A research institute needs a satellite with solar panel wings: a single gamma-ray observatory, built to order. Its imager, spectrometer, pair of X-ray monitors and optical camera must watch the same patch of sky together, because sources flare without warning. The instruments weigh about 2,000 kg. The institute's partners deliver the detectors and the coded masks, whose spacings are fixed.

The craft flies a high orbit through the radiation belts, in vacuum, sunlight and deep cold. Nobody can repair it. It must keep radio contact in any attitude, and hold its panels to the Sun if the pointing computer fails.

The maker is a small spacecraft firm with machining, sheet metal, welding, bonding and clean assembly halls. It can call on suppliers of castings, forgings, composites, mouldings, coatings and qualified flight units.

| Need | Target or limit |
|---|---|
| Number | 1 a year |
| Power | 2.3 kW at 28 V, panels square to the Sun |
| Launch load, stowed | 5 g along, 1.5 g across |
| Launcher joint | 1,666 mm clamp band |
| Clear space in the fairing | 4.6 m diameter, 5.7 m above the joint |
| Lift-off mass | 4,500 kg at most, centred within 35 mm of the launcher's axis |
| Velocity change on board | at least 270 m/s |
| Turn of 40 degrees | within 15 min, with one turning actuator dead |
| Germanium crystals | 95 K or colder |
| Anything that opens in orbit | drive at least twice the worst resistance |
| Mask to detector | imager 3.2 m (mask 1,064 mm square), monitors 3.4 m, spectrometer 1.7 m |
| Cost of structure, tanks and mechanisms | 5 million euros |

**Design reasoning**

**Three long telescopes in a short fairing**

The mask spacings set the layout. If the spectrometer stood on top of the imager, the craft would pass 7 m, against 5.7 m allowed. So imager, monitors and spectrometer stand side by side on one bench, 1.62 m above the launcher joint. Imager and monitors share a tower of 1.24 x 1.83 m with a partition. A separate tube for each would repeat walls that the tower already has. The spectrometer stands in front in its own round shell, and the camera hangs on the tower's side.

Below the bench goes an eight-sided service module, 2.8 x 3.2 m and 1.03 m high. The bench can then be built and tested apart, and joined by 16 M8 bolts and four connectors.

**From the bench to the clamp band**

At lift-off I expect 3,400 kg dry plus 540 kg of hydrazine. At 5 g that is 193 kN down. At 1.5 g across, with the centre of mass taken 1.85 m above it, the foot sees 107 kN m. Eight struts would put some 57 kN on single points of a ring that wants an even load. A cone spreads it: 38 + 51 = 89 N/mm round an 815 mm radius, or 14 MPa in a 6.35 mm wall. A wall this thin buckles at about 0.3 x 70,000 x 6.35 / 1,000 = 130 MPa.

Carbon fibre would be lighter, but a winding mandrel for one craft eats into the budget, and the mass limit doesn't force it. I roll six aluminium segments and weld them. The separation ring is bought finish turned; the cone stands in its socket, bonded and held by 48 M8 screws.

Decks, walls and webs are sandwich: 1.9 mm aluminium skins on 25.4 mm honeycomb. A solid plate of equal stiffness would be 20 mm thick and weigh 55 kg/m2 instead of 12. The skins are laser cut, and those too big for one sheet are welded before bonding. The bench gets a 76.2 mm core. The tower stands off centre, so its skins are only 0.91 mm. Under the imager's and spectrometer's masks they are 0.3 mm, because the rays pass through them. Batteries and two 16 kg steel plates on the opposite wall pull the centre of mass back.

**Wings that fold onto a flat wall**

The sunlit body offers about 6 m2, or 700 W at 117 W/m2. Wings it is. A panel of 1.74 m has its hinge lines 940 mm either side of centre when folded, just inside the flat wall's 950 mm. With gallium arsenide cells three such panels a wing give 2,040 W; four give 16 half-panels x 170 W = 2,720 W. Silicon cells would give 2,304 W, which leaves nothing for losses in looms and regulator.

They must open once. Motors would add wiring and drives at ten hinge lines, so I use torsion springs, two a line, each giving 0.75 N m open and 1.15 N m folded (0.95 at the root, which turns half as far). Rope loops tie the hinges together: the yoke turns 90 degrees while each panel turns 180. Near the end the springs together give 2 x 0.75 + 8 x 0.75 x 2 = 13.5 N m at the root. A 250 N m s/rad damper there slows the opening to some 35 s, by estimate. Each line has one locating fork and one that floats 1.8 mm, so that panels at different temperatures don't jam. Forks and tongues are milled from 7075, with bronze bushes on steel pins. Spring leaves lock the open hinges.

For launch, four 6 mm titanium rods clamp each stack at 14 kN, which is 495 MPa. Pyrotechnic cutters part them. Cups and cones between the panels take the shear, and tubes on the last panel catch the cut rods. These tubes are the widest point of the stowed craft.

**Turning and pushing**

Four reaction wheels lean 45 degrees in a pyramid. Each stores 0.098 kg m2 x 419 rad/s = 41 N m s. With one dead, the worst axis keeps 0.71 of a single wheel: 29 N m s and 0.14 N m. I take 16,000 kg m2 with the wings out, so 40 degrees need 11,200/29 + 29/0.14 = 593 s. The motor needs 0.2/0.055 = 3.6 A. At full speed that costs 23 V of back EMF plus 4 V in the winding: 27 V of the 28. A preloaded pair of 6004 bearings carries each rotor, and the case is sealed.

One central tank would fit inside the cone, but would block the way to the bench bolts. Four tanks go in the corners instead, each with 135 kg in 173 litres. At 24 bar the hoop stress is 2.4 x 300 / 4.76 = 151 MPa. A stronger titanium alloy would allow a thinner wall, but grade 2 can be spun in our kind of shop, and cost decides. A rubber diaphragm keeps gas and fuel apart. Eight 20 N thrusters, canted 15 degrees, hang in two separately valved branches.

**Cold crystals, warm boxes**

Four bought Stirling coolers lift 8 W at 80 K; I estimate a load of 3.5 W. At 1 K/W through finger and braids the crystals stand near 84 K. A laminate tube carries the cold plate. The coolers' 360 W goes into a 12.7 mm aluminium plate and out through the painted sheet metal round the spectrometer's foot. Blankets cover most of the rest. The imager's side radiators run much colder than the tower, so they slide in slots instead of being clamped. On the bench, steel covers shield the boards from the belts.

**Making one of each**

Nothing here earns a mould or a die. Brackets and boxes are cut and bent, round shells spun or rolled, cleats and pillars sawn, and seats and bushes turned. Two nylon radomes are printed; their antennas face opposite ways. Detectors and masks come from the partners; computers, batteries, thrusters and valves are bought.

Looms run through ports in the shear webs. On the wings they cross each hinge along its axis, so that they only twist. The failure detection unit has its own rate sensor, reads the Sun sensors and commands one thruster branch.

**Assembly and service**

Cone, rings and decks come first, then the corner walls with their tanks, the webs and the wheels. The long walls hang beside their bays while they are plugged in over 600 mm service loops, then close. A hoist carries each wall whenever it is unscrewed, never its looms: batteries and steel plates on one alone weigh 2 x 42 + 2 x 16 = 116 kg, and that wall complete about 150 kg. The hoist is shop equipment for 250 kg, with an arm that reaches in from the side, as the bench overhangs one end wall. No wall may be hung without it. The payload module is built apart and bolted on from inside the cone. The wings follow, are rigged and test-opened, then folded. Fuel and arming plugs wait for the launch site. The four long walls come off for repairs, two of them after their wings, and the spectrometer's collimator lifts off to reach coolers and cryostat.

**Check against the brief**

- Number: met; every process suits one craft.
- Same patch of sky: all five instruments look along one axis. How far heat bends them apart is to be worked out, and the limit asked of the institute.
- Power: met by sum with fresh cells. What heat and the belts take from them isn't shown, and must be worked out for a life that the institute has yet to state. The cells give 2,720 W, or 85 A at 32 V. Even if looms and regulator burn all 4 V between cells and bus, 85 x 28 = 2,380 W arrive, 80 W more than asked; silicon cells would bring 72 x 28 = 2,016 W. The longer loom drops about 1.6 V of the 4, with 10 mm2 of copper a pole. Tilted 40 degrees from the Sun the cells give 2,084 W. Gallium arsenide costs more than silicon, and adds some 6 kg.
- Launch load: 14 MPa at the cone's foot, against 130 for buckling. Most of the rest isn't shown: stresses must be worked out, and the whole craft is to be tested, hold-downs and radiator mounts above all.
- Launcher joint: met, 1,666 mm.
- Fairing: met, 4.14 m of 4.6 across the rod catchers and 5.11 m of 5.7 to the camera's cover release.
- Mass: 3,940 kg by estimate. Centre within 30 mm by estimate. Both to be weighed.
- Velocity change: met by sum, 2,150 x ln(3,940/3,400) x cos 15 = 306 m/s against 270, with the jets' 2,150 m/s assumed and the masses still to be weighed.
- Turn: met by sum, about 10 min of 15, and 2 x √(11,200/0.07) = 800 s even at half the torque, where the wheels never reach full speed; to be tested, as the motor has only 1 V to spare.
- Crystals: 84 K by estimate; to be tested, with the cryostat's indium seal.
- Radiation belts: 3.1 g/cm2 lie over the bench's boards; the dose behind them is still to be worked out.
- Opening drive: I estimate 2.2 times the resistance, 2.0 with warm panels, but 1.7 if pin friction reaches 0.15 as in moist air. That is short of 2, so the hinge springs must be more than 2/1.7 = 1.18 times as strong, since they also load the pins; how much more is to be worked out, with the pull on ropes and damper. The camera cover's spring falls from 0.42 N m to about 0.1 at its stop, so friction in shaft and damper may reach 0.05 at most; that sum is still to be done. Both to be tested.
- Mask spacings: met to the brief's rounding, at 3.17, 3.40 and 1.69 m from the mask's underside to the detector.
- Radio in any attitude: two opposed antennas, but cover in the plane between them isn't shown. It must be worked out with wings and bench in view; pattern to be tested.
- Sun pointing without the pointing computer: provided for; to be tested.
- Cost: not costed, so the 5 million euros are open until parts and hours are priced. Aluminium instead of carbon fibre, spun grade 2 tanks and sheet metal shells serve it.

Two risks stay open. There is one main regulator and one central computer, and nobody can repair them: each needs a second, or the institute's consent, which isn't in yet. And each tank's last weld runs about 41 mm from its rubber bead, which needs a chill during welding; how hot the bead gets must be worked out before release.

The model below still has the weaker springs, and can't be released until they are changed.

design.py (build123d, millimetres) builds the pieces and their assembly, and ends with product, the parts list, where each made piece names the folder of its shop programs. Its other words: bodies: what moves as one, the first standing still; joins: how the copies of a body hold; joints: a tree, each at 0 in the pose drawn; stops: copies that meet at the end of a range; couples: gears, screws, belts and cables; springs: their two ends; cables: drawn only; order: each copy with the way it comes from, and how far; show: about six seconds of the product at work; limbs: a latch, tab or flap that bends as part of its piece; yearly: how many are made in a year; spec: the ratings, loads, sizes and flows of such a product; drives: what moves each axis; balances: it walks, flies, swims or balances. Part 1 of 7:

FILE: design.py
"""Z runs along the lines of sight from the
launcher's separation plane, x along the wings, +y toward the Sun."""

import math
from collections import defaultdict, namedtuple
from contextlib import contextmanager, nullcontext
from dataclasses import dataclass, field

from build123d import *

# Rated for 5 g along z and 1.5 g across with the wings stowed. Every thread is locked with adhesive, or by its nut.

# ---------------------------------------------------------------- fasteners and sandwich
PITCH = {2.5: 0.45, 3: 0.5, 4: 0.7, 5: 0.8, 6: 1, 8: 1.25, 10: 1.5, 24: 3}
CLEAR = {2.5: 2.9, 3: 3.4, 4: 4.5, 5: 5.5, 6: 6.6, 8: 9, 10: 10.5}
CAP_HEAD = {2.5: (4.5, 2), 3: (5.5, 2.5), 4: (7, 3), 5: (8.5, 4), 6: (10, 5), 8: (13, 6)}  # ISO 4762: head, key
BOND = 0.15  # glue line of a seat
BRACKET_BEND = 4  # inside radius in sheet to 3 mm
SKIN, CORE = 1.9, 25.4
TOWER_SKIN = 0.91  # a light tower keeps the centre of mass near the launcher's axis
WINDOW_SKIN, COVER_FOIL = 0.3, 0.2  # in the lines of sight: a mask's carrier and cover pass half the rays at 20 keV
WALL, TOWER_T, WINDOW_T = CORE + 2 * SKIN, CORE + 2 * TOWER_SKIN, CORE + 2 * WINDOW_SKIN
HONEYCOMB = 0.05e-3  # g/mm3
POTS = {"Insert": (15.875, CLEAR[6]), "Spool": (15.875, CLEAR[6]), "Heavy insert": (22.225, CLEAR[8]),
        "Bench spool": (28.575, CLEAR[8]), "Radiator spool": (22.225, 10.3)}  # outside, and the hole in the skin
SPOOL_THREAD = 24
CLEAT_LEG, CLEAT_LENGTH, CLEAT_GAUGE, CLEAT_PITCH = 38.1, 300, 24, 200
TAPPED_CLEAT_T, PLAIN_CLEAT_T = 9.525, 4.763

# ---------------------------------------------------------------- service module
BUS_X, BUS_Y, BUS_CUT, BUS_BOTTOM, BUS_TOP = 1400, 1600, 650, 420, 1450
BAY_FLOOR, BAY_ROOF = BUS_BOTTOM + WALL, BUS_TOP - WALL
RING_D, RING_H, RING_BORE, RING_SOCKET = 1666, 50, 1480, (60, 14)  # clamp-band ring of the 1666 class, and the socket (deep, thick) that the cone stands in
CONE_R, CONE_SLOPE, CONE_T, CONE_SEGMENTS = 815, 0.14, 6.35, 6
CONE_BOLT_Z, CONE_BOLTS = 80, 8  # in each segment: 4.7 kN of shear a bolt on the lifting side
SAFETY_TURN, SEPARATION_R, CONE_CABLE_Z = -20, 765, 1200  # separation switches, and the way out for their leads
CONNECTOR_BARREL, CONNECTOR_PLUG, CONNECTOR_FLANGE, CONNECTOR_HOLE = (24, 35), (32, 45), (66, 36, 3), 25  # bayonet connector
CONNECTOR_BOLTS = [(-25, 0), (25, 0)]
ARMING_AT, BATTERY_PLUGS_AT, UMBILICALS_AT = [(-1130, -330), (1130, 330)], [(-330, -1300), (330, -1300)], [(-330, 1300), (330, 1300)]  # under the lower deck, in reach on the launcher
JOINT_BRACKET, JOINT_AT, JOINT_PITCH, JOINT_RISE, JOINT_BOLT = (76.2, 6.35, 320), (1130, 680), 76, 45, (50, 120)  # the connectors between the modules
BLANKET_T, BLANKET_GAP, BUS_RADIATOR = 2, 3, (560, 760)  # blankets in the colour of what they cover; what stays bare of a wing wall: half width, lower edge
HOOP_WEB, HOOP_FLANGE, HOOP_H, HOOP_BOLTS = 5, 8, 50, (900, 12)
TOP_RING_R, TOP_RING_BORE, TOP_RING_FLANGE, DECK_BOLTS, BENCH_BOLTS = 1075, 1920, 12, (1045, 12), (975, 16)
WEB_SHORT, WEB_LONG, WEB_CLEAT_R, WEB_PORT = 1620, 1695, 1300, (1300, 1330, 90)
WEB_PLAY, WEB_ANGLE, TIE_LEG, TIE_T, TIE_L = 1, 92, 90, 1.9, 880  # play to each deck; the angles that tie a web to cone and corner wall
WEB_BOND = 0.4  # glue line at an angle's heel: the rolled cone is round within 0.2
WING_WALL_CLEATS, END_WALL_CLEATS = (-660, 660), (-460, 460)
RADOME_T, GROUND_T, HELIX, HELIX_STEM, LIMITER_D, LIMITER_HEAD = 2, 2, (25, 150), (10, 30), 9, (13, 1)
CABLE_PORT, CABLE_PORT_Z, SHEET_PORT = 26, 520, 14  # bushed holes for cables, in sandwich and in sheet
HARNESS_PORTS, HARNESS_PORT_D = [(655, 1170), (-655, -1170)], 44
TRIM_WEIGHT, TRIM_WEIGHTS, TRIM_BOLTS = (300, 540, 12.7), 2, (120, 230)
ANTENNA_Z, ANTENNA_L, ANTENNA_D, ANTENNA_NECK, ANTENNA_TIP, ANTENNA_FLANGE, ANTENNA_BOLTS = 510, 330, 110, 38, 24, (150, 6), (65, 4)

# ---------------------------------------------------------------- propulsion; heights above the floor, depths from the corner wall's face
TANK_Z, TANK_R, TANK_T, TANK_SKIRT, TANK_OUT, TANK_PORT = 950, 300, 4.76, 120, -85, 16
DIAPHRAGM_T, BEAD, BEAD_GROOVE, BEAD_R = 1.5, (4, 6), (7, 4.5), 276.5  # wide, high: the bead is squeezed 25 %
LEDGE, LEDGE_TOP, RETAINER, RETAINER_BOLTS = (590.3, 536, 9.53), 375, (269, 290, 12), (285, 12)
HEATER_T, TANK_HEATER_W, PATCH_HEATER, PATCH_OUT, THERMAL_WASHER = 0.5, 60, (30, 20, 3), 30, (16, 6.4, 5)
TANK_FLANGE, TANK_BOLTS = (680, 4.76), (324, 12)
TANK_CROWN, TANK_SHOULDER, TANK_BELLY, TANK_HEEL = (165, 305), (350, 180), (310, -100), (235, -286)  # the hood, about an upright axis through the dome's centre: radius, height
TANK_ROUNDS, TANK_LIP = [450, 90, 700, 4], (265, 8)  # radii at those four; the lip's radius and height
BOSS_D, BOSS_L, SOCKET_L = 22, 24, 8
PIPE_D, PIPE_T, PIPE_BEND, PIPE_BORE, PIPE_SOCKET, PIPE_LEAD = 6.35, 0.7, 20, 5, 6.4, 25  # 1/4 inch propellant pipe
FEED_Z, LINK_Z, PORT_V = 560, 385, 22
VALVE_SPIGOT, VALVE_SEAL, VALVE_GROOVE = (10, 12), (7.5, 1.5), (7.6, 2.1)  # the O-ring is squeezed 20 %
VALVE_PLAY = 0.15  # off each spigot, so that the pair goes in at a pitch that is 0.1 out
BONDED_SEAL, SPOT_FACE = {10: (16, 1.5), 8: (13, 1)}, (19.05, 0.5)  # by thread: outside, thickness; each lies on a milled spot face
THRUSTER_CANT = 15  # opposite at neighbouring corners: 9 N m about z from each thruster
MANIFOLD, GALLERY_D, VALVE_L, VALVE_FLANGE = (76.2, 38.1, 38.1), 5.8, 134, 4
VALVE_BODY, VALVE_HEAD, VALVE_WAY, DRAIN_VALVE, DRAIN_Z = (32, 66), 20, 23, (14, 60), 395
THRUSTER_BLOCK, THRUSTER_OUT, BLOCK_BOLTS = (101.6, 38.1, 101.6), 75, [(-42, 9), (42, 9)]

# ---------------------------------------------------------------- reaction wheels, heights from the base
WHEEL_TILT, WHEEL_RPM, WHEEL_TORQUE = 45, 4000, 0.2
STAND_R, STAND_T, STAND_BEND, STAND_W, STAND_FACE, STAND_FOOT, STAND_TOP, STAND_TOE = 915, 4.76, 6, 400, 410, 48, 55, 60
STAND_WINDOW, STAND_BOLT_Y = 280, 150
BASE_D, BASE_FLANGE, BASE_SPIGOT, BASE_DECK, BASE_RECESS, BASE_BOLTS = 390, 6, 344.4, 26, (320, 17), (188, 4)
SEAL_CORD, SEAL_ROOT, SEAL_GROOVE = 3, 340, (17.5, 4.15)  # squeezed 20 %
STATOR, ROTOR, MOTOR_Z, MOTOR_BOSS = (115, 74, 20), (73, 56, 20), 32, 128
BEARING, BEARING_Z, BEARING_SPAN = (20, 42, 12), 32, 24
HUB_TOP = BEARING_Z + 2 * BEARING[2] + BEARING_SPAN
HUB_LIP, HUB_FLANGE, HUB_BOLTS = (38, 2), (80, 10), (33, 4)
RIM_D, RIM_T, RIM_H, WEB_T = 330, 13, 32, 2.5  # 0.098 kg m2: 41 N m s at full speed
TRIM_HOLES, TRIM_DEPTH = 12, 8
SHAFT_PILOT, SHAFT_COLLAR, CLAMP_T = 16, 26, 3
COVER_T, COVER_H, COVER_BEND = 4.76, 96, 5  # pumped out, it bears 1 bar at 100 MPa
COVER_SEAT, COVER_STOCK = (BASE_SPIGOT + 0.2, 24), 0.8  # bored after spinning: diameter and depth, and what comes off the wall
WHEEL_BOARD, WHEEL_BOARD_X, WHEEL_SOCKET = (66, 140), 103, (0, -112, 16)
BOARD_T, BOARD_INSET, BOARD_SPACER, SPACER_BORE = 1.6, 5, (6.35, 10), 3.35

# ---------------------------------------------------------------- payload module
BENCH_Z, BENCH_CORE, BENCH_SKIN = 1540, 76.2, 2.66
BENCH_TOP = BENCH_Z + BENCH_CORE + 2 * BENCH_SKIN
BENCH_EDGE = [(560, -1310), (1010, -880), (1050, -530), (1150, -320), (1150, 170), (1050, 400), (1050, 1570), (830, 1830)]
BENCH_SPLICES = (-240, 840)
TOWER_X, TOWER_FRONT, TOWER_BACK, TOWER_TOP, PARTITION_Y = 620, -10, 1820, 4940, 580
TOWER_H = TOWER_TOP - BENCH_TOP
CORNER_CLEATS, SIDE_FOOT_CLEATS, CROSS_FOOT_CLEATS = (1950, 3300, 4700), (290, 900, 1500), (-330, 330)
REAR_FIN, REAR_FIN_CLEATS = (200, 2580), (2400, 3800)
SIDE_FIN, SIDE_FIN_CLEATS = (440, 2380), (2300, 2900)
GUSSET, GUSSET_X, GUSSET_CLEATS, GUSSET_FOOT_CLEATS, TIP = (1170, 2330), 570, (2200, 3300), (-250, -850), 20
RADIATOR, RADIATOR_AT, RADIATOR_GAP, RADIATOR_BOLTS = (940, 1560), (1030, 2670), 52, (400, 700)
RADIATOR_SPIGOT, RADIATOR_PLAY, RADIATOR_TRAVEL = 10, 0.4, 3  # a spacer's spigot, the panel's end play on it, and its travel each way: 165 K of cold move a slot by 2.5
RADIATOR_SPOOL_BORE, RADIATOR_SPACER_L = RADIATOR_SPIGOT + 2 * RADIATOR_TRAVEL + 0.5, RADIATOR_GAP + TOWER_T + RADIATOR_PLAY
RADIATOR_HOLLOW = 42  # how deep a spacer's wide bore goes
LARGE_WASHER = (18, 6.4, 1.6)  # ISO 7093 M6
FIN_PORT = (70, 100, HARNESS_PORT_D)
PORT_Z = BENCH_TOP + FIN_PORT[1]
WALL_PORTS = [(y, PORT_Z, HARNESS_PORT_D) for y in (HARNESS_PORTS[0][1], 440)]

# imager: 3.2 m from mask to detector
MASK_SIDE, MASK_T, MASK_CELLS = 1064, 16, 19
MASK_RIM, MASK_EAR, MASK_BOLT, MASK_SLOT = 5, (70, 22), (543, 20), (6.1, 2)  # a slot's width and travel: 60 K move an ear by 0.6
MASK_FRAME, IMAGER_Y = (63.5, 50.8, 3.175), PARTITION_Y + TOWER_X
IMAGER_BASE, IMAGER_FRAME, IMAGER_POST, BASE_T, FRAME_T = 860, 680, 322, 6.35, 12.7
MODULE, MODULE_PITCH, LOW_SPACER, HIGH_SPACER = (296, 146), (300, 150), 24, 83
BAR_MODULE_H, PIXEL_MODULE_H, VETO_T = 44, 32, 20
VETO_PORT = (348, 120)  # along the wall, height
VETO_WALL, VETO_WALL_T, VETO_AT, VETO_LIP, VETO_FOOT, VETO_BOLT = (720, 260), 3.04, 365, 26, 52, 260
HOPPER, LINING = (650, 780, 720), (1080, 2100, 2600)
PILLAR, LOW_PILLAR = (25.4, 9.525), (15.875, 9.525)  # outside, bore
HEAT_PIPE, HEAT_PIPE_BEND, HEAT_PIPE_TOP, HEAT_PIPE_WAY, PIPE_SLEEVE = 10, 40, 3300, 16, (12.7, 1.2, 15, 335)  # sleeve: side, wall, from and to along x
FRAME_HEATER = (580, 25, HEATER_T)
BAR_FRAME_Z = BASE_T + LOW_SPACER
PIXEL_FRAME_Z = BAR_FRAME_Z + FRAME_T + HIGH_SPACER
HEAT_PIPE_Y, HEAT_PIPE_Z = (-MODULE_PITCH[1], MODULE_PITCH[1]), PIXEL_FRAME_Z - PIPE_SLEEVE[0] / 2  # under two ribs of the pixels' frame

# X-ray monitors: 3.4 m from mask to detector
MONITOR_AT, MONITOR_MASK, MONITOR_RING, MONITOR_BOLTS = [(-290, 285), (290, 285)], 535, (570, 26), (276, 6)
FOIL_T, SPIDER_T, SPIDER_HUB, SPOKE_W, MONITOR_WINDOW = 0.5, 9.53, (230, 275), 14, 510
MONITOR_CELL, MONITOR_CODE = 16, 22501
VESSEL_D, VESSEL_FLANGE, VESSEL_BOLTS = 300, (380, 10), (174, 4)

SPI_Y, SHELL_T, SHELL_BEND, SHELL_LIP = -680, 6.35, 12.7, 46
SPREADER_T, SPREADER_BORE, FOOT_TOP, PLINTH_TOP = 12.7, 210, 530, 180
SPI_FOOT, SPI_BARREL, SPI_NECK = (522, FOOT_TOP - SPREADER_T, 270), (482, 760, 370), (442, 650, 370)  # radius, height, bore's radius
SPI_HEAD, SPI_BAND = (480, 240, 370), (730, 25.4, 9.525)
SHELL_BOLTS, FOOT_BOLTS = 8, 12
MASK_PILLARS, MASK_PILLAR_D, MASK_PILLAR_L = (410, 12), 25.4, 148
SCINTILLATOR, VETO_TUBE, VETO_TUBE_R, VETO_LEAD = (770, 5), (30, 100), 415, (405, 60)  # the lead's port: radius, bearing
LIGHT_GUIDE, LIGHT_GUIDE_BOLTS = (80, 56, 10), [(5, -21), (5, 21)]
HEX_PITCH, HEX_T, HEX_CODE, CRYSTAL = 60, 30, 127, (56, 70)
SHELF, SHELF_Z, SHELF_POST_AT = (760, 9.53), 133, (300, 50)  # posts: radius
SHELF_PILLAR, COLLIMATOR_POST = (76.2, 25.4), (38.1, 19.05)
REAR_SHIELD, SIDE_SHIELD = (520, 70, 50), (520, 420, 330)  # outside, bore, height
LOWER_COLLIMATOR, UPPER_COLLIMATOR, PMT = (616, 560, 400), (626, 588, 345), (50, 110)
CRYOSTAT, CRYOSTAT_FLOOR, COLD_TUBE, COLD_PLATE = (370, 290, 2.28), (404, 6.35), (76.2, 6.35, 148), (330, 9.53)
DOME_R, DOME_KNUCKLE, DOME_CORNER, DOME_ANGLE = 370, 30, 90, 24  # thinned 30 % by spinning, and with a knock-down of 0.75, the cap buckles at 2.8 bar
SHIELD_LUG, SHIELD_BOLTS, COLLIMATOR_BOLTS, LUG_TURNS, CRYOSTAT_BOLTS = (24, 10, 16), (284, 6), (340, 6), (30, 10), (196, 36)  # lug: wide, thick, thick where tapped
FEEDTHROUGH_R, FEEDTHROUGH_TURNS, FEEDTHROUGH_D, FEEDTHROUGH_WAY, LEAD_HOLE = 110, (45, 105, 150), 32, 46, 4  # bearings of bias, signals and pump
FEEDTHROUGH_DROP, PUMP_Z, PUMP_ELBOW, PUMP_VALVE = 85, 115, 30, (28, 46)
COLD_BLANKET, ANNEALING_HEATER, CRYSTAL_STUD, INDIUM_T = (334, 4, 88, 17), (328, 308), (10, 20), 0.2  # blanket: bore, thick, high, chamfer
INDIUM_WIRE = (3.5, 0.5)  # 1.5 mm wire as it is squeezed: wide, thick
COLD_FINGER, FINGER_SLEEVE, COOLER, COOLER_BOLTS = (38.1, 290), (47, 262), (100, 70, 420, 62), [(250, -66), (250, 66)]
SPREADER_HEATER, SHELL_BLANKET_Z = (430, 220), 500
FOOT_PORTS, SHIELD_PORT = (90, 78, 102), (450, 80)  # bearings of the ports in the foot's wall; radius and bearing of the one in its shelf
PLINTH, PLINTH_FRONT, PLINTH_T, HOOD = (1070, 230, PLINTH_TOP - SPREADER_T), -1300, 3.04, (570, 170, 465)
COWL_FOOT, COWL_GAP, HOOD_ROLL, FOOT_NOTCH = 32, 1, 88, 525
COOLER_DRIVE, COOLER_DRIVE_X = (190, 180, 250), 410
FRONT_END_Z = 400  # inside the tower's front wall

# baffles, camera cover and booms
BAFFLE_R, BAFFLE_L, BAFFLE_T, VANE_BORE = 110, 620, 1.21, 150
SHADE_R, SHADE_L, COLLAR_T, COLLAR_W, COLLAR_FOOT, COLLAR_BOLT = 195, 700, 3.04, 250, 50, (100, 34)
TRACKER_Y, TRACKER_Z, TRACKER_OFF, TRACKER_COLLARS = (270, 710), 3700, 220, (100, 550)
TRACKER_HEAD, CAMERA_HEAD, HEAD_SHOULDER = (140, 120), (205, 220), (208, -40)
MOUNT_T, MOUNT_BEND, MOUNT_FOOT, MOUNT_ROWS, MOUNT_GAP = 6.35, 8, 120, (35, 105), 2  # a head's own bracket, and its gap to the baffle
HEAD_FLANGE, HEAD_BOLTS, HEAD_SHIM, LENS_BARREL = (240, 8), (112, 3), (14, 6.4, 1), 64
CAMERA_Y, CAMERA_Z, CAMERA_OFF, CAMERA_COLLARS = 150, 4470, 135, (80, 430)
LID_R, LID_T, LID_BEND, LID_PIVOT, LID_LUGS, LID_PIN = 120, 1.9, 2, (135, -8.8), 20, 4  # hinge
MOUTH_Z, MOUTH_LUGS, PULLER_X, PULLER_STROKE = -36, 22.7, -130, 8
LID_DAMPER, LID_FLAT, LID_ARBOR = (18.5, 30), 1.5, (12.7, 4.3, 39.4)
LID_SPRING = (1.6, 8, 12, 22, 240)  # wire, coil radius, turns, leg, preload: 0.42 N m shut
BOOM_D, BOOM_T, BOOM_L, BOOM_ROOT, BOOM_Z, BOOM_OFF, BOOM_FOOT = 38.1, 1.6, 690, 540, 4860, 60, (120, 100, 90)
RADIATION_MONITOR, RADIATION_AT = (260, 220, 110), (1090, 3790)
SUN_UNIT, SUN_UNIT_AT = (130, 130, 90), (300, 2240)

# electronics boxes: across, along, high
BOX, LONG_BOX, BOX_T, BOX_BEND, BOX_FOOT, BOX_BASE = (280, 280, 175), (280, 400, 175), 1.52, 2, 25, 4.76
BOX_BOARD, BOX_PLUGS, BOARD_SETBACK = (110, 200), (-66, -22, 22, 66), 9
POWER_BOX, POWER_BOARD, POWER_PLUGS = (180, 460, 80), (110, 420), (-164, *(36 * (k - 3) for k in range(9)))
INSTRUMENT_WAYS, DISTRIBUTION_WAYS, RELEASE_WAYS = (15,) * 4, (37,) + (9,) * 9, (9,) * 10  # contacts of each plug
DISTRIBUTION_PLUGS = ("bus", "command", "wheel 1", "wheel 2", "payload", "heaters", "gyro", "computer", "transponder", "failure unit")
POWER_BOARD_SUPPORTS = [(x, y) for x in (-36, 50) for y in (-54, 90)]
PLUG_INSET, PLUG_EARS, PLUG_AXIS = 9.12, {9: 12.5, 15: 16.65, 37: 31.75}, 6.3  # D-subminiature: fixing holes from the edge, and from its middle; its axis above the board
BOX_WINDOW = (9, 20)  # short of the board's ends, and high: the plugs' metal hoods, 16 high, fill it
BOARD_SHIELD, BOARD_SHIELD_T, BOARD_SHIELD_FOOT = (214, 124, 36), 3.42, 26
BOX_HEATER, BOX_HEATER_Z, BOX_BLANKET_Z = (180, 25, HEATER_T), 52, 6  # heights above the base
BENCH_BOXES = [(-830, 1075), (-830, 780), (-830, 420), (-810, -435), (-810, -730), (810, -435), (810, -730)]
BENCH_LONG_BOX = (-830, 1450)
BOXES_ON_BENCH = [(LONG_BOX, BENCH_LONG_BOX), *((BOX, at) for at in BENCH_BOXES)]
CASE_LUG, CASE_BASE = 24, 5
BATTERY, AVIONICS, TRANSPONDER, GYRO, FRONT_END = (260, 480, 190), (280, 260, 180), (260, 220, 150), (200, 180, 130), (220, 260, 140)
SOCKET, SOCKET_PITCH = (54, 10, 13), (66, 32)  # D-subminiature shell B: 25 pins, or 44 for signals
BIAS_SOCKET = (34, 85)  # round, for 6 kV: across, and beside the middle
SOCKET_GRID = {AVIONICS: (4, 5), TRANSPONDER: (3, 1), GYRO: (2, 1), FRONT_END: (2, 2)}  # other units have one

# ---------------------------------------------------------------- wings
WING_Z, PANEL_H, PANEL_PITCH, PANELS = 1290, 1670, 1880, 4
HALF_GAP, OFFSET, HINGE_Z, ROOT_HINGE_Z = 70, 30, 585, 115  # the pins lie OFFSET beside the panels' middle plane
PANEL_W = PANEL_PITCH - 2 * HALF_GAP
PANEL_SKIN, EDGE_BAR, CELL_T, CELL_MARGIN, STRINGS = 0.3, 12.7, 0.6, 15, (6, 3)
ROOT_BAR = (25.4, 127, 360)
ROOT_X = BUS_X + ROOT_BAR[0] + HALF_GAP
YOKE_L = PANEL_PITCH / 2 - OFFSET  # centres the folded stack on the wall
HINGE_X = [ROOT_X] + [ROOT_X + YOKE_L + k * PANEL_PITCH for k in range(PANELS)]
YOKE_H, YOKE_TUBE, CROSS_T, STRUT_T, YOKE_PLUG, YOKE_PLATE = 1490, 38.1, 2.7, 1.6, (31.75, 19.05, 225), 1.52
YOKE_SPAN = YOKE_L - 2 * HALF_GAP - 2 * YOKE_TUBE
STRUT_ROOT, STRUT_TIP, ROOT_BAR_BOLTS = 150, 715, (52, 120)
STRUT_ANGLE = math.degrees(math.atan((STRUT_TIP - STRUT_ROOT) / YOKE_SPAN))

# hinge, about its pin: y toward the side that the wing folds to
HINGE_BACK = -OFFSET - CORE / 2
FOOT_T, FOOT_H, FOOT_BOLT, TONGUE_FRONT = 20, 116, 47, -15.1
EAR_R, EAR_Z, EAR_T = 11.5, 28, 8
HINGE_FLOAT = 1.8  # more end play each way in the second fork of a hinge line: 65 K between neighbouring panels
KNUCKLE_R, ARM_Z, CAM_Z, CAM_FLAT, HEEL_X = 15, (6, 18), 27, 9.5, -25
PIN_D, PIN_PLAY, PIN_HEAD, CLIP = 8, 0.05, (15, 3), (6, 12, 0.7, 5.2)  # clip: groove, outside, thickness, mouth
BUSH_SEAT, BUSH_D, BUSH_PLAY = 14, 36, 0.1
HINGE_SPRING = (2.2, 22, 13, 62, 350)  # wire, coil radius, turns, leg, preload: 0.75 N m open, 1.15 folded
SPRING_Z, COIL_GAP, LEG_HOLE = -26.4, 0.05, 2.8
LEG_Y = (LEG_HOLE - HINGE_SPRING[0]) / 2 - HINGE_SPRING[1]  # each leg bears on the back of a hole, one in the fork and one in the tongue
UPPER_LEG_Z = SPRING_Z + HINGE_SPRING[2] * (HINGE_SPRING[0] + COIL_GAP)
STOP_Y, SWITCH_Y = -36, -24
LEAF_T, LEAF_W, LEAF_SCREWS, LATCH_GAP = 0.76, 8, (-65, -56), 0.2  # the gap, 1 degree, is set with a feeler
LATCH_LIFT = 4.5  # degrees that the leaf bends to clear its cam: 6 N at the tip, 340 MPa at the root

# cable loops: the damper lets a wing open in 35 s, and the loops then hold back 575, 430, 290 and 145 N
PULLEY_R, PULLEY_T, PULLEY_RIM, PULLEY_BOLT, ROPE_D = 16, 8, 2.5, 10, 2
ARM_T, ARM_W, ARM_BEND, ARM_RISE, ARM_BOLTS, MID_EDGE, ROPE_Y = 9.53, 38.1, 18.5, 4, (20, 45), 32.5, 6.4
NIPPLE_D, ROPE_HOLE, TURNBUCKLE = 4, 6, (6, 50)
ROPE_RISE = ARM_RISE + ARM_T + PULLEY_T / 2
DAMPER, DAMPER_PIN = (50, 40), (8, -25)

# hold-downs
HOLD_AT, HOLD_D, HOLD_SEAT = (420, 460), 40, (15, 35)
HOLD_CONE, HOLD_CUP = (38, 3), 3.5  # 45 degree cone: diameter at its root, and height; the depth of the cup that it seats in
BEAM_T, BEAM_W, BEAM_END, BEAM_BOLTS = 9.53, 260, 42, [(-100, 70), (100, 70)]
CHANNEL, CHANNEL_BOLTS, FIRING_HOLE = (88.9, 63.5, 4.76), [(x, y) for x in (-28, 28) for y in (-330, 120)], (24, 10)  # wide, deep, wall; hole: height in the post, across
POTTING_D = 100
POST_L, POST_FLANGE, POST_BOLTS = ROOT_X + 2 * OFFSET - BUS_X - BEAM_T - CHANNEL[2], (76, 6), (30, 3)
STAY_T, STAY_W, STAY_RUN, STAY_TAB, STAY_Z = 3.04, 30, 240, 45, 400
CATCHER, CATCHER_LAP, CATCHER_CAP, CATCHER_SCREWS, CRUSH_PAD = (44.45, 2.1, 240), 14, 10, 3, (39, 10)
ROD_L, ROD_HOLE, ROD_HEAD, KICK_SPRING = 250, 6.6, (39.8, 6), (0.8, 13.4, 38, 250)  # spring: wire, outside, coils, free; 690 MPa when stowed
KICK_L = HOLD_SEAT[1] - HOLD_CONE[1] + CATCHER[2] - CATCHER_LAP - CATCHER_CAP - CRUSH_PAD[1] - ROD_HEAD[1]

# ---------------------------------------------------------------- sketches and holes
BASE = (Align.CENTER, Align.CENTER, Align.MIN)
HANG = (Align.CENTER, Align.CENTER, Align.MAX)
CUT = Mode.SUBTRACT
UP, DOWN = (0, 0, 1), (0, 0, -1)
FLIP = Rot(180, 0, 0)
Bore = namedtuple("Bore", "at way d depth kind", defaults=["drill"])  # kind: drill or ream (through), stop or seat (the same, to depth), tap or blind (tapped), spot (milled flat)


def circle_of(radius, count, start=0.5):
    """Evenly spaced points; start is in pitches."""
    turns = [2 * math.pi * (k + start) / count for k in range(count)]
    return [(radius * math.cos(a), radius * math.sin(a)) for a in turns]


def corners(x, y):
    return [(x, y), (-x, y), (-x, -y), (x, -y)]


def oblong(x0, y0, x1, y1):
    return [(x0, y0), (x1, y0), (x1, y1), (x0, y1)]


def sized(points, d):
    return [(x, y, d) for x, y in points]


def plate(outline, holes=(), plane=Plane.XY):
    """A polygon, or a circle of that diameter, less round holes (x, y, d)."""
    with BuildSketch(plane) as sketch:
        if isinstance(outline, list):
            Polygon(*outline, align=None)
        else:
            Circle(outline / 2)
        for d in sorted({hole[2] for hole in holes}):
            with Locations(*[hole[:2] for hole in holes if hole[2] == d]):
                Circle(d / 2, mode=CUT)
    return sketch.sketch


def annulus(outside, bore, z=0):
    return plate(outside, [(0, 0, bore)], Plane.XY.offset(z))


def lathe_section(*steps):
    """Half section through points (diameter, z)."""
    return plate([(d / 2, z) for d, z in steps], plane=Plane.XZ)


def beside(line, t):
    """The line moved t to its left."""
    points = [Vector(*p) for p in line]
    lefts = [Vector(0, 0, 1).cross(b - a).normalized() for a, b in zip(points, points[1:])]
    moved = [p + (m + n) * (t / (1 + m.dot(n))) for p, m, n in zip(points, lefts[:1] + lefts, lefts + lefts[-1:])]
    return [(p.X, p.Y) for p in moved]


def rounded(line, radii):
    """The line with an arc at each corner."""
    points = [Vector(*p) for p in line]
    last = points[0]
    with BuildLine() as path:
        for a, b, c, radius in zip(points, points[1:], points[2:], radii):
            before, after = (b - a).normalized(), (c - b).normalized()
            back = radius * math.tan(math.radians(before.get_angle(after)) / 2)
            Line(last, b - before * back)
            last = b + after * back
            TangentArc(b - before * back, last, tangent=before)
        Line(last, points[-1])
    return path.line


def bent(line, t, radius, plane=Plane.XZ):
    """Section of sheet that lies left of a line, with that inside radius at each corner, or a list of them."""
    far, radii = beside(line, t), radius if isinstance(radius, list) else [radius] * len(line)
    points = [Vector(*p) for p in line]
    left_turns = [(b - a).cross(c - b).Z > 0 for a, b, c in zip(points, points[1:], points[2:])]
    with BuildSketch(plane) as sketch:
        with BuildLine():
            add(rounded(line, [r + t * left for r, left in zip(radii, left_turns)]))
            add(rounded(far, [r + t * (not left) for r, left in zip(radii, left_turns)]))
            Line(line[0], far[0])
            Line(line[-1], far[-1])
        make_face()
    return sketch.sketch


def tangent(point, radius, side):
    """Where a line from the point touches a circle about the origin; side 1 is anticlockwise from the point."""
    angle = math.atan2(point[1], point[0]) + side * math.acos(radius / math.hypot(*point))
    return radius * math.cos(angle), radius * math.sin(angle)


def eye(first, last, radius, plane=Plane.XY):
    """A lug from the edge between two points (anticlockwise) to a round end about the origin."""
    with BuildSketch(plane) as sketch:
        Polygon(first, last, tangent(last, radius, 1), tangent(first, radius, -1), align=None)
        Circle(radius)
    return sketch.sketch


def downward(points, z, d, depth, kind="drill"):
    return [Bore((x, y, z), DOWN, d, depth, kind) for x, y in points]


def upward(points, z, d, depth, kind="drill"):
    return [Bore((x, y, z), UP, d, depth, kind) for x, y in points]


def drill(bores):
    """Cuts holes in the part being built; a blind thread has its tapping drill three pitches deeper."""
    for d, depth, kind in sorted({bore[2:] for bore in bores}):
        with Locations(*[Plane(bore.at, z_dir=bore.way) for bore in bores if bore[2:] == (d, depth, kind)]):
            Cylinder(d / 2, depth, align=BASE, mode=CUT)
            if kind == "blind":
                Cylinder((d - PITCH[d]) / 2, depth + 3 * PITCH[d], align=BASE, mode=CUT)
            elif kind in ("stop", "seat"):
                with Locations((0, 0, depth)):
                    Cone(d / 2, 0, 0.3 * d, align=BASE, mode=CUT)


def cone_r(z):
    """The central cone's outer radius."""
    return CONE_R + CONE_SLOPE * (z - RING_H)


def octagon(inset):
    x, y, cut = BUS_X - inset, BUS_Y - inset, BUS_CUT - inset * (2 - math.sqrt(2))
    half = [(x, cut - y), (x, y - cut), (x - cut, y), (cut - x, y)]
    return half + [(-a, -b) for a, b in half]


# ---------------------------------------------------------------- sandwich panels
@dataclass
class Sandwich:
    """Two skins bonded to a honeycomb core, from z = 0 up. A skin larger than the laser's table is butt welded (TIG) and dressed flush before it is bonded."""
    name: str
    outline: object
    colour: str
    windows: list = field(default_factory=list)
    sheets: list = field(default_factory=lambda: [None])  # the polygon that each sheet covers
    repeats: list = field(default_factory=lambda: [Location()])  # where each sheet lies in a skin
    core: float = CORE
    skin: float = SKIN
    pots: dict = field(default_factory=dict)  # (x, y): the potted insert there, added where a screw is fitted

    @property
    def thickness(self):
        return self.core + 2 * self.skin

    def sheet_name(self, k):
        return f"{self.name} skin" + (f" {'ABC'[k]}" if len(self.sheets) > 1 else "")


def skin_of(panel, k=0):
    holes = [(x, y, POTS[pot][1]) for (x, y), pot in panel.pots.items()]
    with BuildPart() as skin:
        extrude(plate(panel.outline, panel.windows + holes), panel.skin)
        if panel.sheets[k]:
            extrude(plate(panel.sheets[k]), panel.skin, mode=Mode.INTERSECT)
    return skin.part


def core_of(panel):
    with BuildPart() as core:
        extrude(plate(panel.outline, panel.windows), panel.core)
        drill([Bore((x, y, panel.core), DOWN, POTS[pot][0] + 2 * BOND, panel.core if pot == "Bench spool" else CORE)
               for (x, y), pot in panel.pots.items()])
    return core.part


def web(name, reach):
    low, high = BAY_FLOOR + WEB_PLAY, BAY_ROOF - WEB_PLAY
    outline = [(cone_r(low), low), (reach, low), (reach, high), (cone_r(high), high)]
    return Sandwich(name, outline, BARE, [WEB_PORT])


def bus_wall(name, k, windows):
    inside = octagon(WALL)
    half = math.dist(inside[k], inside[k + 1]) / 2 - 0.5
    return Sandwich(name, oblong(-half, BUS_BOTTOM, half, BUS_TOP), GREY, windows)


def storeys(count):
    return [oblong(-FAR, BENCH_TOP + k * TOWER_H / count, FAR, BENCH_TOP + (k + 1) * TOWER_H / count) for k in range(count)]


def fin(size):
    return [(0, 0), (size[0], 0), (size[0], TIP), (TIP, size[1]), (0, size[1])]


WHITE, GREY, GREEN, YELLOW, ORANGE = "#e6e8e2 paint", "#66726f paint", "#14703a paint", "#ffd21e paint", "#f57c14 paint"
BROWN, CYAN, MAGENTA, RED, BLUE = "#8c3616 paint", "#14b4c8 paint", "#b4149b paint", "#d2141e paint", "#0c0c8c paint"
BLACK, BARE = "black paint", "aluminium"
FAR = 6000
CORNER_V = (BUS_Y - BUS_X) / math.sqrt(2)  # the corner wall's middle, beside the diagonal
CORNER_U = (BUS_X + BUS_Y - BUS_CUT) / math.sqrt(2)
MANIFOLD_OUT = -WALL - VALVE_L - MANIFOLD[2] / 2
LINK_X, LINK_Y = [((CORNER_U + MANIFOLD_OUT - v) / math.sqrt(2), (CORNER_U + MANIFOLD_OUT + v) / math.sqrt(2))
                  for v in (CORNER_V + PORT_V, CORNER_V - PORT_V)]  # where the link pipes along x and along y rise
SECTORS = [[(0, 0), (FAR, -FAR), (FAR, FAR)], [(0, 0), (FAR, FAR), (-FAR, FAR)]]
HALF_TURN = [Location(), Rot(0, 0, 180)]
INNER_X = TOWER_X - TOWER_T
CROSS_WALL = oblong(-INNER_X, BENCH_TOP, INNER_X, TOWER_TOP)
WING_PORT, WING_CONNECTOR = (85, WING_Z, CABLE_PORT), (-180, WING_Z)
DRAIN_AT = [(a + b) / 2 for a, b in zip(LINK_X, LINK_Y)]
DECK_CONNECTORS = ARMING_AT + BATTERY_PLUGS_AT + UMBILICALS_AT
VALVE_WAYS = [(s * PORT_V * math.cos(math.radians(THRUSTER_CANT)), FEED_Z, VALVE_WAY) for s in (-1, 1)]  # wide enough for either cant
HEAT_PIPE_PORTS = [(IMAGER_Y + y, BENCH_TOP + HEAT_PIPE_Z, CABLE_PORT) for y in HEAT_PIPE_Y]

LOWER_DECK = Sandwich("Lower deck", octagon(WALL), WHITE, [(0, 0, 2 * cone_r(BAY_FLOOR) + 3), *sized(corners(*LINK_X) + corners(*LINK_Y), 12),
                                                          *sized(corners(*DRAIN_AT), DRAIN_VALVE[0] + 1), *sized(DECK_CONNECTORS, CONNECTOR_HOLE)], SECTORS, HALF_TURN)
UPPER_DECK = Sandwich("Upper deck", octagon(WALL), WHITE, [(0, 0, 2 * cone_r(BUS_TOP) + 3), *sized(HARNESS_PORTS, HARNESS_PORT_D)], SECTORS, HALF_TURN)
SHORT_WEB, LONG_WEB = web("Short web", WEB_SHORT), web("Long web", WEB_LONG)
WING_WALL = bus_wall("Wing wall", 0, [WING_PORT, (-WING_PORT[0], *WING_PORT[1:]), (*WING_CONNECTOR, CONNECTOR_HOLE)])
CORNER_WALL = bus_wall("Corner wall", 1, [(0, TANK_Z, 2 * TANK_R + 6), *VALVE_WAYS, (0, CABLE_PORT_Z, CABLE_PORT)])
END_WALL = bus_wall("End wall", 2, [(0, ANTENNA_Z, CABLE_PORT)])
BENCH = Sandwich("Bench", BENCH_EDGE + [(-x, y) for x, y in BENCH_EDGE[::-1]], GREEN,
                 sized(MONITOR_AT, VESSEL_D + 8),
                 [oblong(-FAR, a, FAR, b) for a, b in zip((-FAR, *BENCH_SPLICES), (*BENCH_SPLICES, FAR))], core=BENCH_CORE, skin=BENCH_SKIN)
TOWER_SIDE = Sandwich("Tower side", oblong(TOWER_FRONT, BENCH_TOP, TOWER_BACK, TOWER_TOP), GREEN, WALL_PORTS + HEAT_PIPE_PORTS, storeys(3), skin=TOWER_SKIN)
TOWER_FACE = Sandwich("Tower front", CROSS_WALL, GREEN, [(0, PORT_Z, HARNESS_PORT_D)], storeys(2), skin=TOWER_SKIN)
TOWER_WALL = Sandwich("Tower wall", CROSS_WALL, GREEN, [(0, PORT_Z + k * TOWER_H / 2, HARNESS_PORT_D) for k in range(2)], storeys(2)[:1],
                      [Location(), Pos(0, TOWER_H / 2)], skin=TOWER_SKIN)
REAR_FIN_PANEL = Sandwich("Rear fin", oblong(0, 0, *REAR_FIN), GREEN, [], [oblong(0, 0, REAR_FIN[0], REAR_FIN[1] / 2)],
                          [Location(), Pos(0, REAR_FIN[1] / 2)], skin=TOWER_SKIN)
SIDE_FIN_PANEL = Sandwich("Side fin", fin(SIDE_FIN), GREEN, [FIN_PORT])
GUSSET_PANEL = Sandwich("Gusset", fin(GUSSET), GREEN, [FIN_PORT])
RADIATOR_PANEL = Sandwich("Radiator", corners(RADIATOR[0] / 2, RADIATOR[1] / 2), "#1e7d32 paint", skin=TOWER_SKIN)
MONITOR_DECK = Sandwich("Monitor deck", oblong(-TOWER_X, TOWER_FRONT, TOWER_X, PARTITION_Y - 1), GREEN, sized(MONITOR_AT, MONITOR_WINDOW))
MASK_CARRIER = Sandwich("Mask carrier", corners(TOWER_X, TOWER_X), YELLOW, skin=WINDOW_SKIN)
SPI_LID = Sandwich("Spectrometer lid", 2 * (SPI_HEAD[0] - SHELL_T) - 2, CYAN, skin=WINDOW_SKIN)
SANDWICHES = [LOWER_DECK, UPPER_DECK, SHORT_WEB, LONG_WEB, WING_WALL, CORNER_WALL, END_WALL, BENCH, TOWER_SIDE, TOWER_FACE, TOWER_WALL,
              REAR_FIN_PANEL, SIDE_FIN_PANEL, GUSSET_PANEL, RADIATOR_PANEL, MONITOR_DECK, MASK_CARRIER, SPI_LID]


def make_lower_deck_skin_a():
    return skin_of(LOWER_DECK, 0)


def make_lower_deck_skin_b():
    return skin_of(LOWER_DECK, 1)


def make_lower_deck_core():
    return core_of(LOWER_DECK)


def make_upper_deck_skin_a():
    return skin_of(UPPER_DECK, 0)


def make_upper_deck_skin_b():
    return skin_of(UPPER_DECK, 1)


def make_upper_deck_core():
    return core_of(UPPER_DECK)


def make_short_web_skin():
    return skin_of(SHORT_WEB)


def make_short_web_core():
    return core_of(SHORT_WEB)


def make_long_web_skin():
    return skin_of(LONG_WEB)


def make_long_web_core():
    return core_of(LONG_WEB)


def make_wing_wall_skin():
    return skin_of(WING_WALL)


def make_wing_wall_core():
    return core_of(WING_WALL)


def make_corner_wall_skin():
    return skin_of(CORNER_WALL)


def make_corner_wall_core():
    return core_of(CORNER_WALL)


def make_end_wall_skin():
    return skin_of(END_WALL)


def make_end_wall_core():
    return core_of(END_WALL)


def make_bench_skin_a():
    return skin_of(BENCH, 0)


def make_bench_skin_b():
    return skin_of(BENCH, 1)


def make_bench_skin_c():
    return skin_of(BENCH, 2)


def make_bench_core():
    return core_of(BENCH)


def make_tower_side_skin_a():
    return skin_of(TOWER_SIDE, 0)


def make_tower_side_skin_b():
    return skin_of(TOWER_SIDE, 1)


def make_tower_side_skin_c():
    return skin_of(TOWER_SIDE, 2)


def make_tower_side_core():
    return core_of(TOWER_SIDE)


def make_tower_front_skin_a():
    return skin_of(TOWER_FACE, 0)


def make_tower_front_skin_b():
    return skin_of(TOWER_FACE, 1)


def make_tower_front_core():
    return core_of(TOWER_FACE)


def make_tower_wall_skin():
    return skin_of(TOWER_WALL)


def make_tower_wall_core():
    return core_of(TOWER_WALL)


def make_rear_fin_skin():
    return skin_of(REAR_FIN_PANEL)


def make_rear_fin_core():
    return core_of(REAR_FIN_PANEL)


def make_side_fin_skin():
    return skin_of(SIDE_FIN_PANEL)


def make_side_fin_core():
    return core_of(SIDE_FIN_PANEL)


def make_gusset_skin():
    return skin_of(GUSSET_PANEL)


def make_gusset_core():
    return core_of(GUSSET_PANEL)


def make_radiator_skin():
    """Radial slots keep the radiator centred on its four spacers, and let it shrink as it cools."""
    with BuildPart() as skin:
        with BuildSketch():
            Rectangle(*RADIATOR)
            with Locations(*[Pos(x, y) * Rot(0, 0, math.degrees(math.atan2(y, x))) for x, y in corners(*RADIATOR_BOLTS)]):
                SlotCenterToCenter(2 * RADIATOR_TRAVEL, POTS["Radiator spool"][1], mode=CUT)
        extrude(amount=RADIATOR_PANEL.skin)
    return skin.part


def make_radiator_core():
    return core_of(RADIATOR_PANEL)


def make_monitor_deck_skin():
    return skin_of(MONITOR_DECK)


def make_monitor_deck_core():
    return core_of(MONITOR_DECK)


def make_mask_carrier_skin():
    return skin_of(MASK_CARRIER)


def make_mask_carrier_core():
    return core_of(MASK_CARRIER)


def make_spectrometer_lid_skin():
    return skin_of(SPI_LID)


def make_spectrometer_lid_core():
    return core_of(SPI_LID)


INSERT_HOLES = downward([(0, 0)], CORE, 6, CORE, "tap")
HEAVY_INSERT_HOLES = downward([(0, 0)], CORE, 8, CORE, "tap")


def sleeve(outside, bore, length, edge=0.5):
    """Half section of a turned sleeve with chamfered outer edges."""
    return lathe_section((bore, 0), (outside - 2 * edge, 0), (outside, edge), (outside, length - edge), (outside - 2 * edge, length), (bore, length))


def make_insert():
    with BuildPart() as insert:
        revolve(sleeve(POTS["Insert"][0], 6, CORE), Axis.Z)
    return insert.part


def make_heavy_insert():
    with BuildPart() as insert:
        revolve(sleeve(POTS["Heavy insert"][0], 8, CORE), Axis.Z)
    return insert.part


def make_spool():
    """Keeps a through screw from crushing the core."""
    with BuildPart() as spool:
        revolve(sleeve(*POTS["Spool"], CORE), Axis.Z)
    return spool.part


def make_radiator_spool():
    """Ties a radiator's skins round a slot, and closes the core there."""
    with BuildPart() as spool:
        revolve(sleeve(POTS["Radiator spool"][0], RADIATOR_SPOOL_BORE, CORE), Axis.Z)
    return spool.part


BENCH_SPOOL_HOLES = upward([(0, 0)], 0, 8, SPOOL_THREAD, "blind")


def make_bench_spool():
    """Takes a module bolt from below, and leads its load into both skins."""
    with BuildPart() as spool:
        revolve(sleeve(POTS["Bench spool"][0], 0, BENCH_CORE), Axis.Z)
        drill(BENCH_SPOOL_HOLES)
    return spool.part

def liner(hole, length):
    """Keeps cables off the edge of a hole; its flange lies under z = 0."""
    with BuildPart() as bush:
        revolve(lathe_section((hole - 3, -1.5), (hole + 3, -1.5), (hole + 3, 0), (hole - 0.2, 0), (hole - 0.2, length), (hole - 3, length)), Axis.Z)
    return bush.part


def make_cable_bush():
    return liner(CABLE_PORT, WALL - 0.2)


def make_large_cable_bush():
    return liner(HARNESS_PORT_D, WALL - 0.2)


def make_short_cable_bush():
    return liner(SHEET_PORT, 6.5)


def cleat_holes(d, t, kind):
    return [Bore((0, CLEAT_GAUGE, z), (1, 0, 0), d, t, kind) for z in (-CLEAT_PITCH / 2, CLEAT_PITCH / 2)]


TAPPED_CLEAT_HOLES = cleat_holes(6, TAPPED_CLEAT_T, "tap")
PLAIN_CLEAT_HOLES = cleat_holes(CLEAR[6], PLAIN_CLEAT_T, "drill")


def cleat(t, holes):
    """Angle: the leg along x is bonded to one panel, the leg along y bolted to the other."""
    with BuildPart() as angle:
        extrude(plate([(0, 0), (CLEAT_LEG, 0), (CLEAT_LEG, t), (t, t), (t, CLEAT_LEG), (0, CLEAT_LEG)]), CLEAT_LENGTH / 2, both=True)
        drill(holes)
    return angle.part


def make_tapped_cleat():
    return cleat(TAPPED_CLEAT_T, TAPPED_CLEAT_HOLES)


def make_plain_cleat():
    return cleat(PLAIN_CLEAT_T, PLAIN_CLEAT_HOLES)


def tie(leg, angle):
    """Sheet angle along z: the leg along x is bonded to a web's skin, the other to the cone or a corner wall."""
    toe = (CLEAT_LEG * math.cos(math.radians(angle)), CLEAT_LEG * math.sin(math.radians(angle)))
    with BuildPart() as strip:
        extrude(bent([toe, (0, 0), (leg, 0)], TIE_T, BRACKET_BEND, Plane.XY), TIE_L / 2, both=True)
    return strip.part


def make_web_angle():
    """Leads a web's shear from its skin into the cone; it is opened to follow the cone's curve."""
    return tie(CLEAT_LEG, WEB_ANGLE)


def tie_angle(k):
    """Between web k and the first corner wall."""
    end, other = (Vector(*octagon(WALL)[j]) for j in (k, 3 - k))
    return end.get_angle(end - other)


def make_short_web_tie():
    return tie(TIE_LEG, tie_angle(1))


def make_long_web_tie():
    return tie(TIE_LEG, tie_angle(2))


# ---------------------------------------------------------------- central cone and its rings
RING_FLANGE, RING_LIP, RING_WEB, RING_REGISTER, RING_KEY = 12, 5, (800, 815), (806, 3), 12  # the adapter's spigot and key
CONE_TOP, CONE_SPAN = BENCH_Z - TOP_RING_FLANGE - 1, 360 / CONE_SEGMENTS
CONE_LINE = [(CONE_R, RING_H), (cone_r(CONE_TOP), CONE_TOP)]
SAFETY_SIDES = [Rot(0, 0, SAFETY_TURN + 180), Rot(0, 0, SAFETY_TURN)]
SEGMENT_TURNS = [Rot(0, 0, CONE_SPAN * k) for k in range(CONE_SEGMENTS)]


def cone_wall(z):
    """On the cone's outside, z outward."""
    return Pos(cone_r(z), 0, z) * Rot(0, 90 + math.degrees(math.atan(CONE_SLOPE)), 0)


def bore_along(place, d, depth, kind="drill"):
    return Bore(tuple(place.position), tuple(Plane(place).z_dir), d, depth, kind)


CONE_SEATS = [Rot(0, 0, CONE_SPAN * (k + 0.5) / CONE_BOLTS) * cone_wall(CONE_BOLT_Z) for k in range(CONE_SEGMENTS * CONE_BOLTS)]
CONE_HOLES = ([bore_along(seat * FLIP, CLEAR[8], CONE_T + 1) for seat in CONE_SEATS[:CONE_BOLTS]]
              + [bore_along(Rot(0, 0, SAFETY_TURN % CONE_SPAN) * cone_wall(CONE_CABLE_Z) * FLIP, SHEET_PORT, CONE_T + 1)])  # for a lead, or as a vent


def on_cone(z, out=0):
    return cone_r(z) + BOND + out, z


RING_SEAT, RING_TOP = beside(CONE_LINE, CONE_T + 1)[0], RING_H + RING_SOCKET[0]
RING_SECTION = [(RING_WEB[0], RING_REGISTER[1]), RING_REGISTER, (RING_REGISTER[0], 0), (RING_D / 2, 0), (RING_D / 2, RING_LIP),  # the clamp band grips a 15 degree ramp
                (RING_WEB[1], RING_LIP + (RING_D / 2 - RING_WEB[1]) * math.tan(math.radians(15))), (RING_WEB[1], RING_H - RING_SOCKET[1]),
                on_cone(RING_H, RING_SOCKET[1]), on_cone(RING_TOP, RING_SOCKET[1]), on_cone(RING_TOP, 1), on_cone(RING_TOP - 1), on_cone(RING_H), RING_SEAT,
                (RING_BORE / 2, RING_SEAT[1]), (RING_BORE / 2, RING_H - RING_FLANGE), (RING_WEB[0], RING_H - RING_FLANGE)]
RING_HOLES = ([bore_along(seat, 8, RING_SOCKET[1] + 1, "tap") for seat in CONE_SEATS]
              + [bore_along(turn * Pos(SEPARATION_R, 0, RING_H - RING_FLANGE), 6, RING_FLANGE + 2, "tap") for turn in SAFETY_SIDES])
HOOP_SECTION = [on_cone(BUS_BOTTOM - HOOP_H), on_cone(BUS_BOTTOM - HOOP_H, HOOP_WEB), on_cone(BUS_BOTTOM - HOOP_FLANGE, HOOP_WEB),
                (HOOP_BOLTS[0] + 15, BUS_BOTTOM - HOOP_FLANGE), (HOOP_BOLTS[0] + 15, BUS_BOTTOM), on_cone(BUS_BOTTOM)]
HOOP_HOLES = downward(circle_of(*HOOP_BOLTS), BUS_BOTTOM, CLEAR[6], HOOP_FLANGE)
TOP_RING_SECTION = [on_cone(BUS_TOP), (TOP_RING_R, BUS_TOP), (TOP_RING_R, BUS_TOP + TOP_RING_FLANGE), on_cone(BUS_TOP + TOP_RING_FLANGE, HOOP_WEB),
                    on_cone(BENCH_Z - TOP_RING_FLANGE, HOOP_WEB), (TOP_RING_R, BENCH_Z - TOP_RING_FLANGE), (TOP_RING_R, BENCH_Z),
                    (TOP_RING_BORE / 2, BENCH_Z), (TOP_RING_BORE / 2, BENCH_Z - TOP_RING_FLANGE), on_cone(BENCH_Z - TOP_RING_FLANGE)]
TOP_RING_HOLES = (upward(circle_of(*DECK_BOLTS)[:DECK_BOLTS[1] // 2], BUS_TOP, 6, TOP_RING_FLANGE, "tap")
                  + downward(circle_of(*BENCH_BOLTS)[:BENCH_BOLTS[1] // 2], BENCH_Z, CLEAR[8], TOP_RING_FLANGE))


def hoop(section, holes=(), angle=360):
    with BuildPart() as ring:
        revolve(plate(section, plane=Plane.XZ), Axis.Z, angle)
        drill(holes)
    return ring.part


def make_separation_ring():
    """Launcher interface of the 1666 clamp-band standard, turned from a seamless forging. It is bought, as it passes the lathe's swing.
    The cone's wall stands on its shoulder, straight over its web: 90 N/mm at the rated load make 14 MPa in the wall, and no knee bends."""
    with BuildPart() as ring:
        revolve(plate(RING_SECTION, plane=Plane.XZ), Axis.Z)
        extrude(plate(oblong(RING_WEB[0], -RING_KEY / 2, RING_WEB[1], RING_KEY / 2)), RING_REGISTER[1], mode=CUT)
        drill(RING_HOLES)
    return ring.part


def make_deck_hoop():
    """A jig holds it at its height; it is rolled to suit the cone as welded, and paste adhesive fills what is left."""
    return hoop(HOOP_SECTION, HOOP_HOLES)


def make_top_ring_half():
    """Its inner flange rests on the cone's rim and takes the module bolts, with liquid shim under the bench; a lifting frame hooks into its channel.
    A whole ring is longer than a bar"""
    return hoop(TOP_RING_SECTION, TOP_RING_HOLES, 180)


def spun(line, t, radius, holes=()):
    """A shell whose outside follows the line (r, z) from its flat end; the metal lies left of the line."""
    with BuildPart() as shell:
        revolve(bent(line, t, radius), Axis.Z)
        drill(holes)
    return shell.part


def make_cone_segment():
    """A sixth of the central cone; the six are butt welded (TIG) on a jig, and the seams dressed flush."""
    return hoop(CONE_LINE + beside(CONE_LINE, CONE_T)[::-1], CONE_HOLES, CONE_SPAN)


def make_grommet():
    """For the cone's wall, from the outer lip's seat."""
    lip, barb, neck, bore, groove = SHEET_PORT + 4, SHEET_PORT + 1.6, SHEET_PORT - 0.1, SHEET_PORT - 5, CONE_T + 0.05
    with BuildPart() as grommet:
        revolve(lathe_section((bore, 1.5), (lip, 1.5), (lip, 0), (neck, 0), (neck, -groove), (barb, -groove), (SHEET_PORT - 1, -groove - 2.5), (bore, -groove - 2.5)), Axis.Z)
    return grommet.part
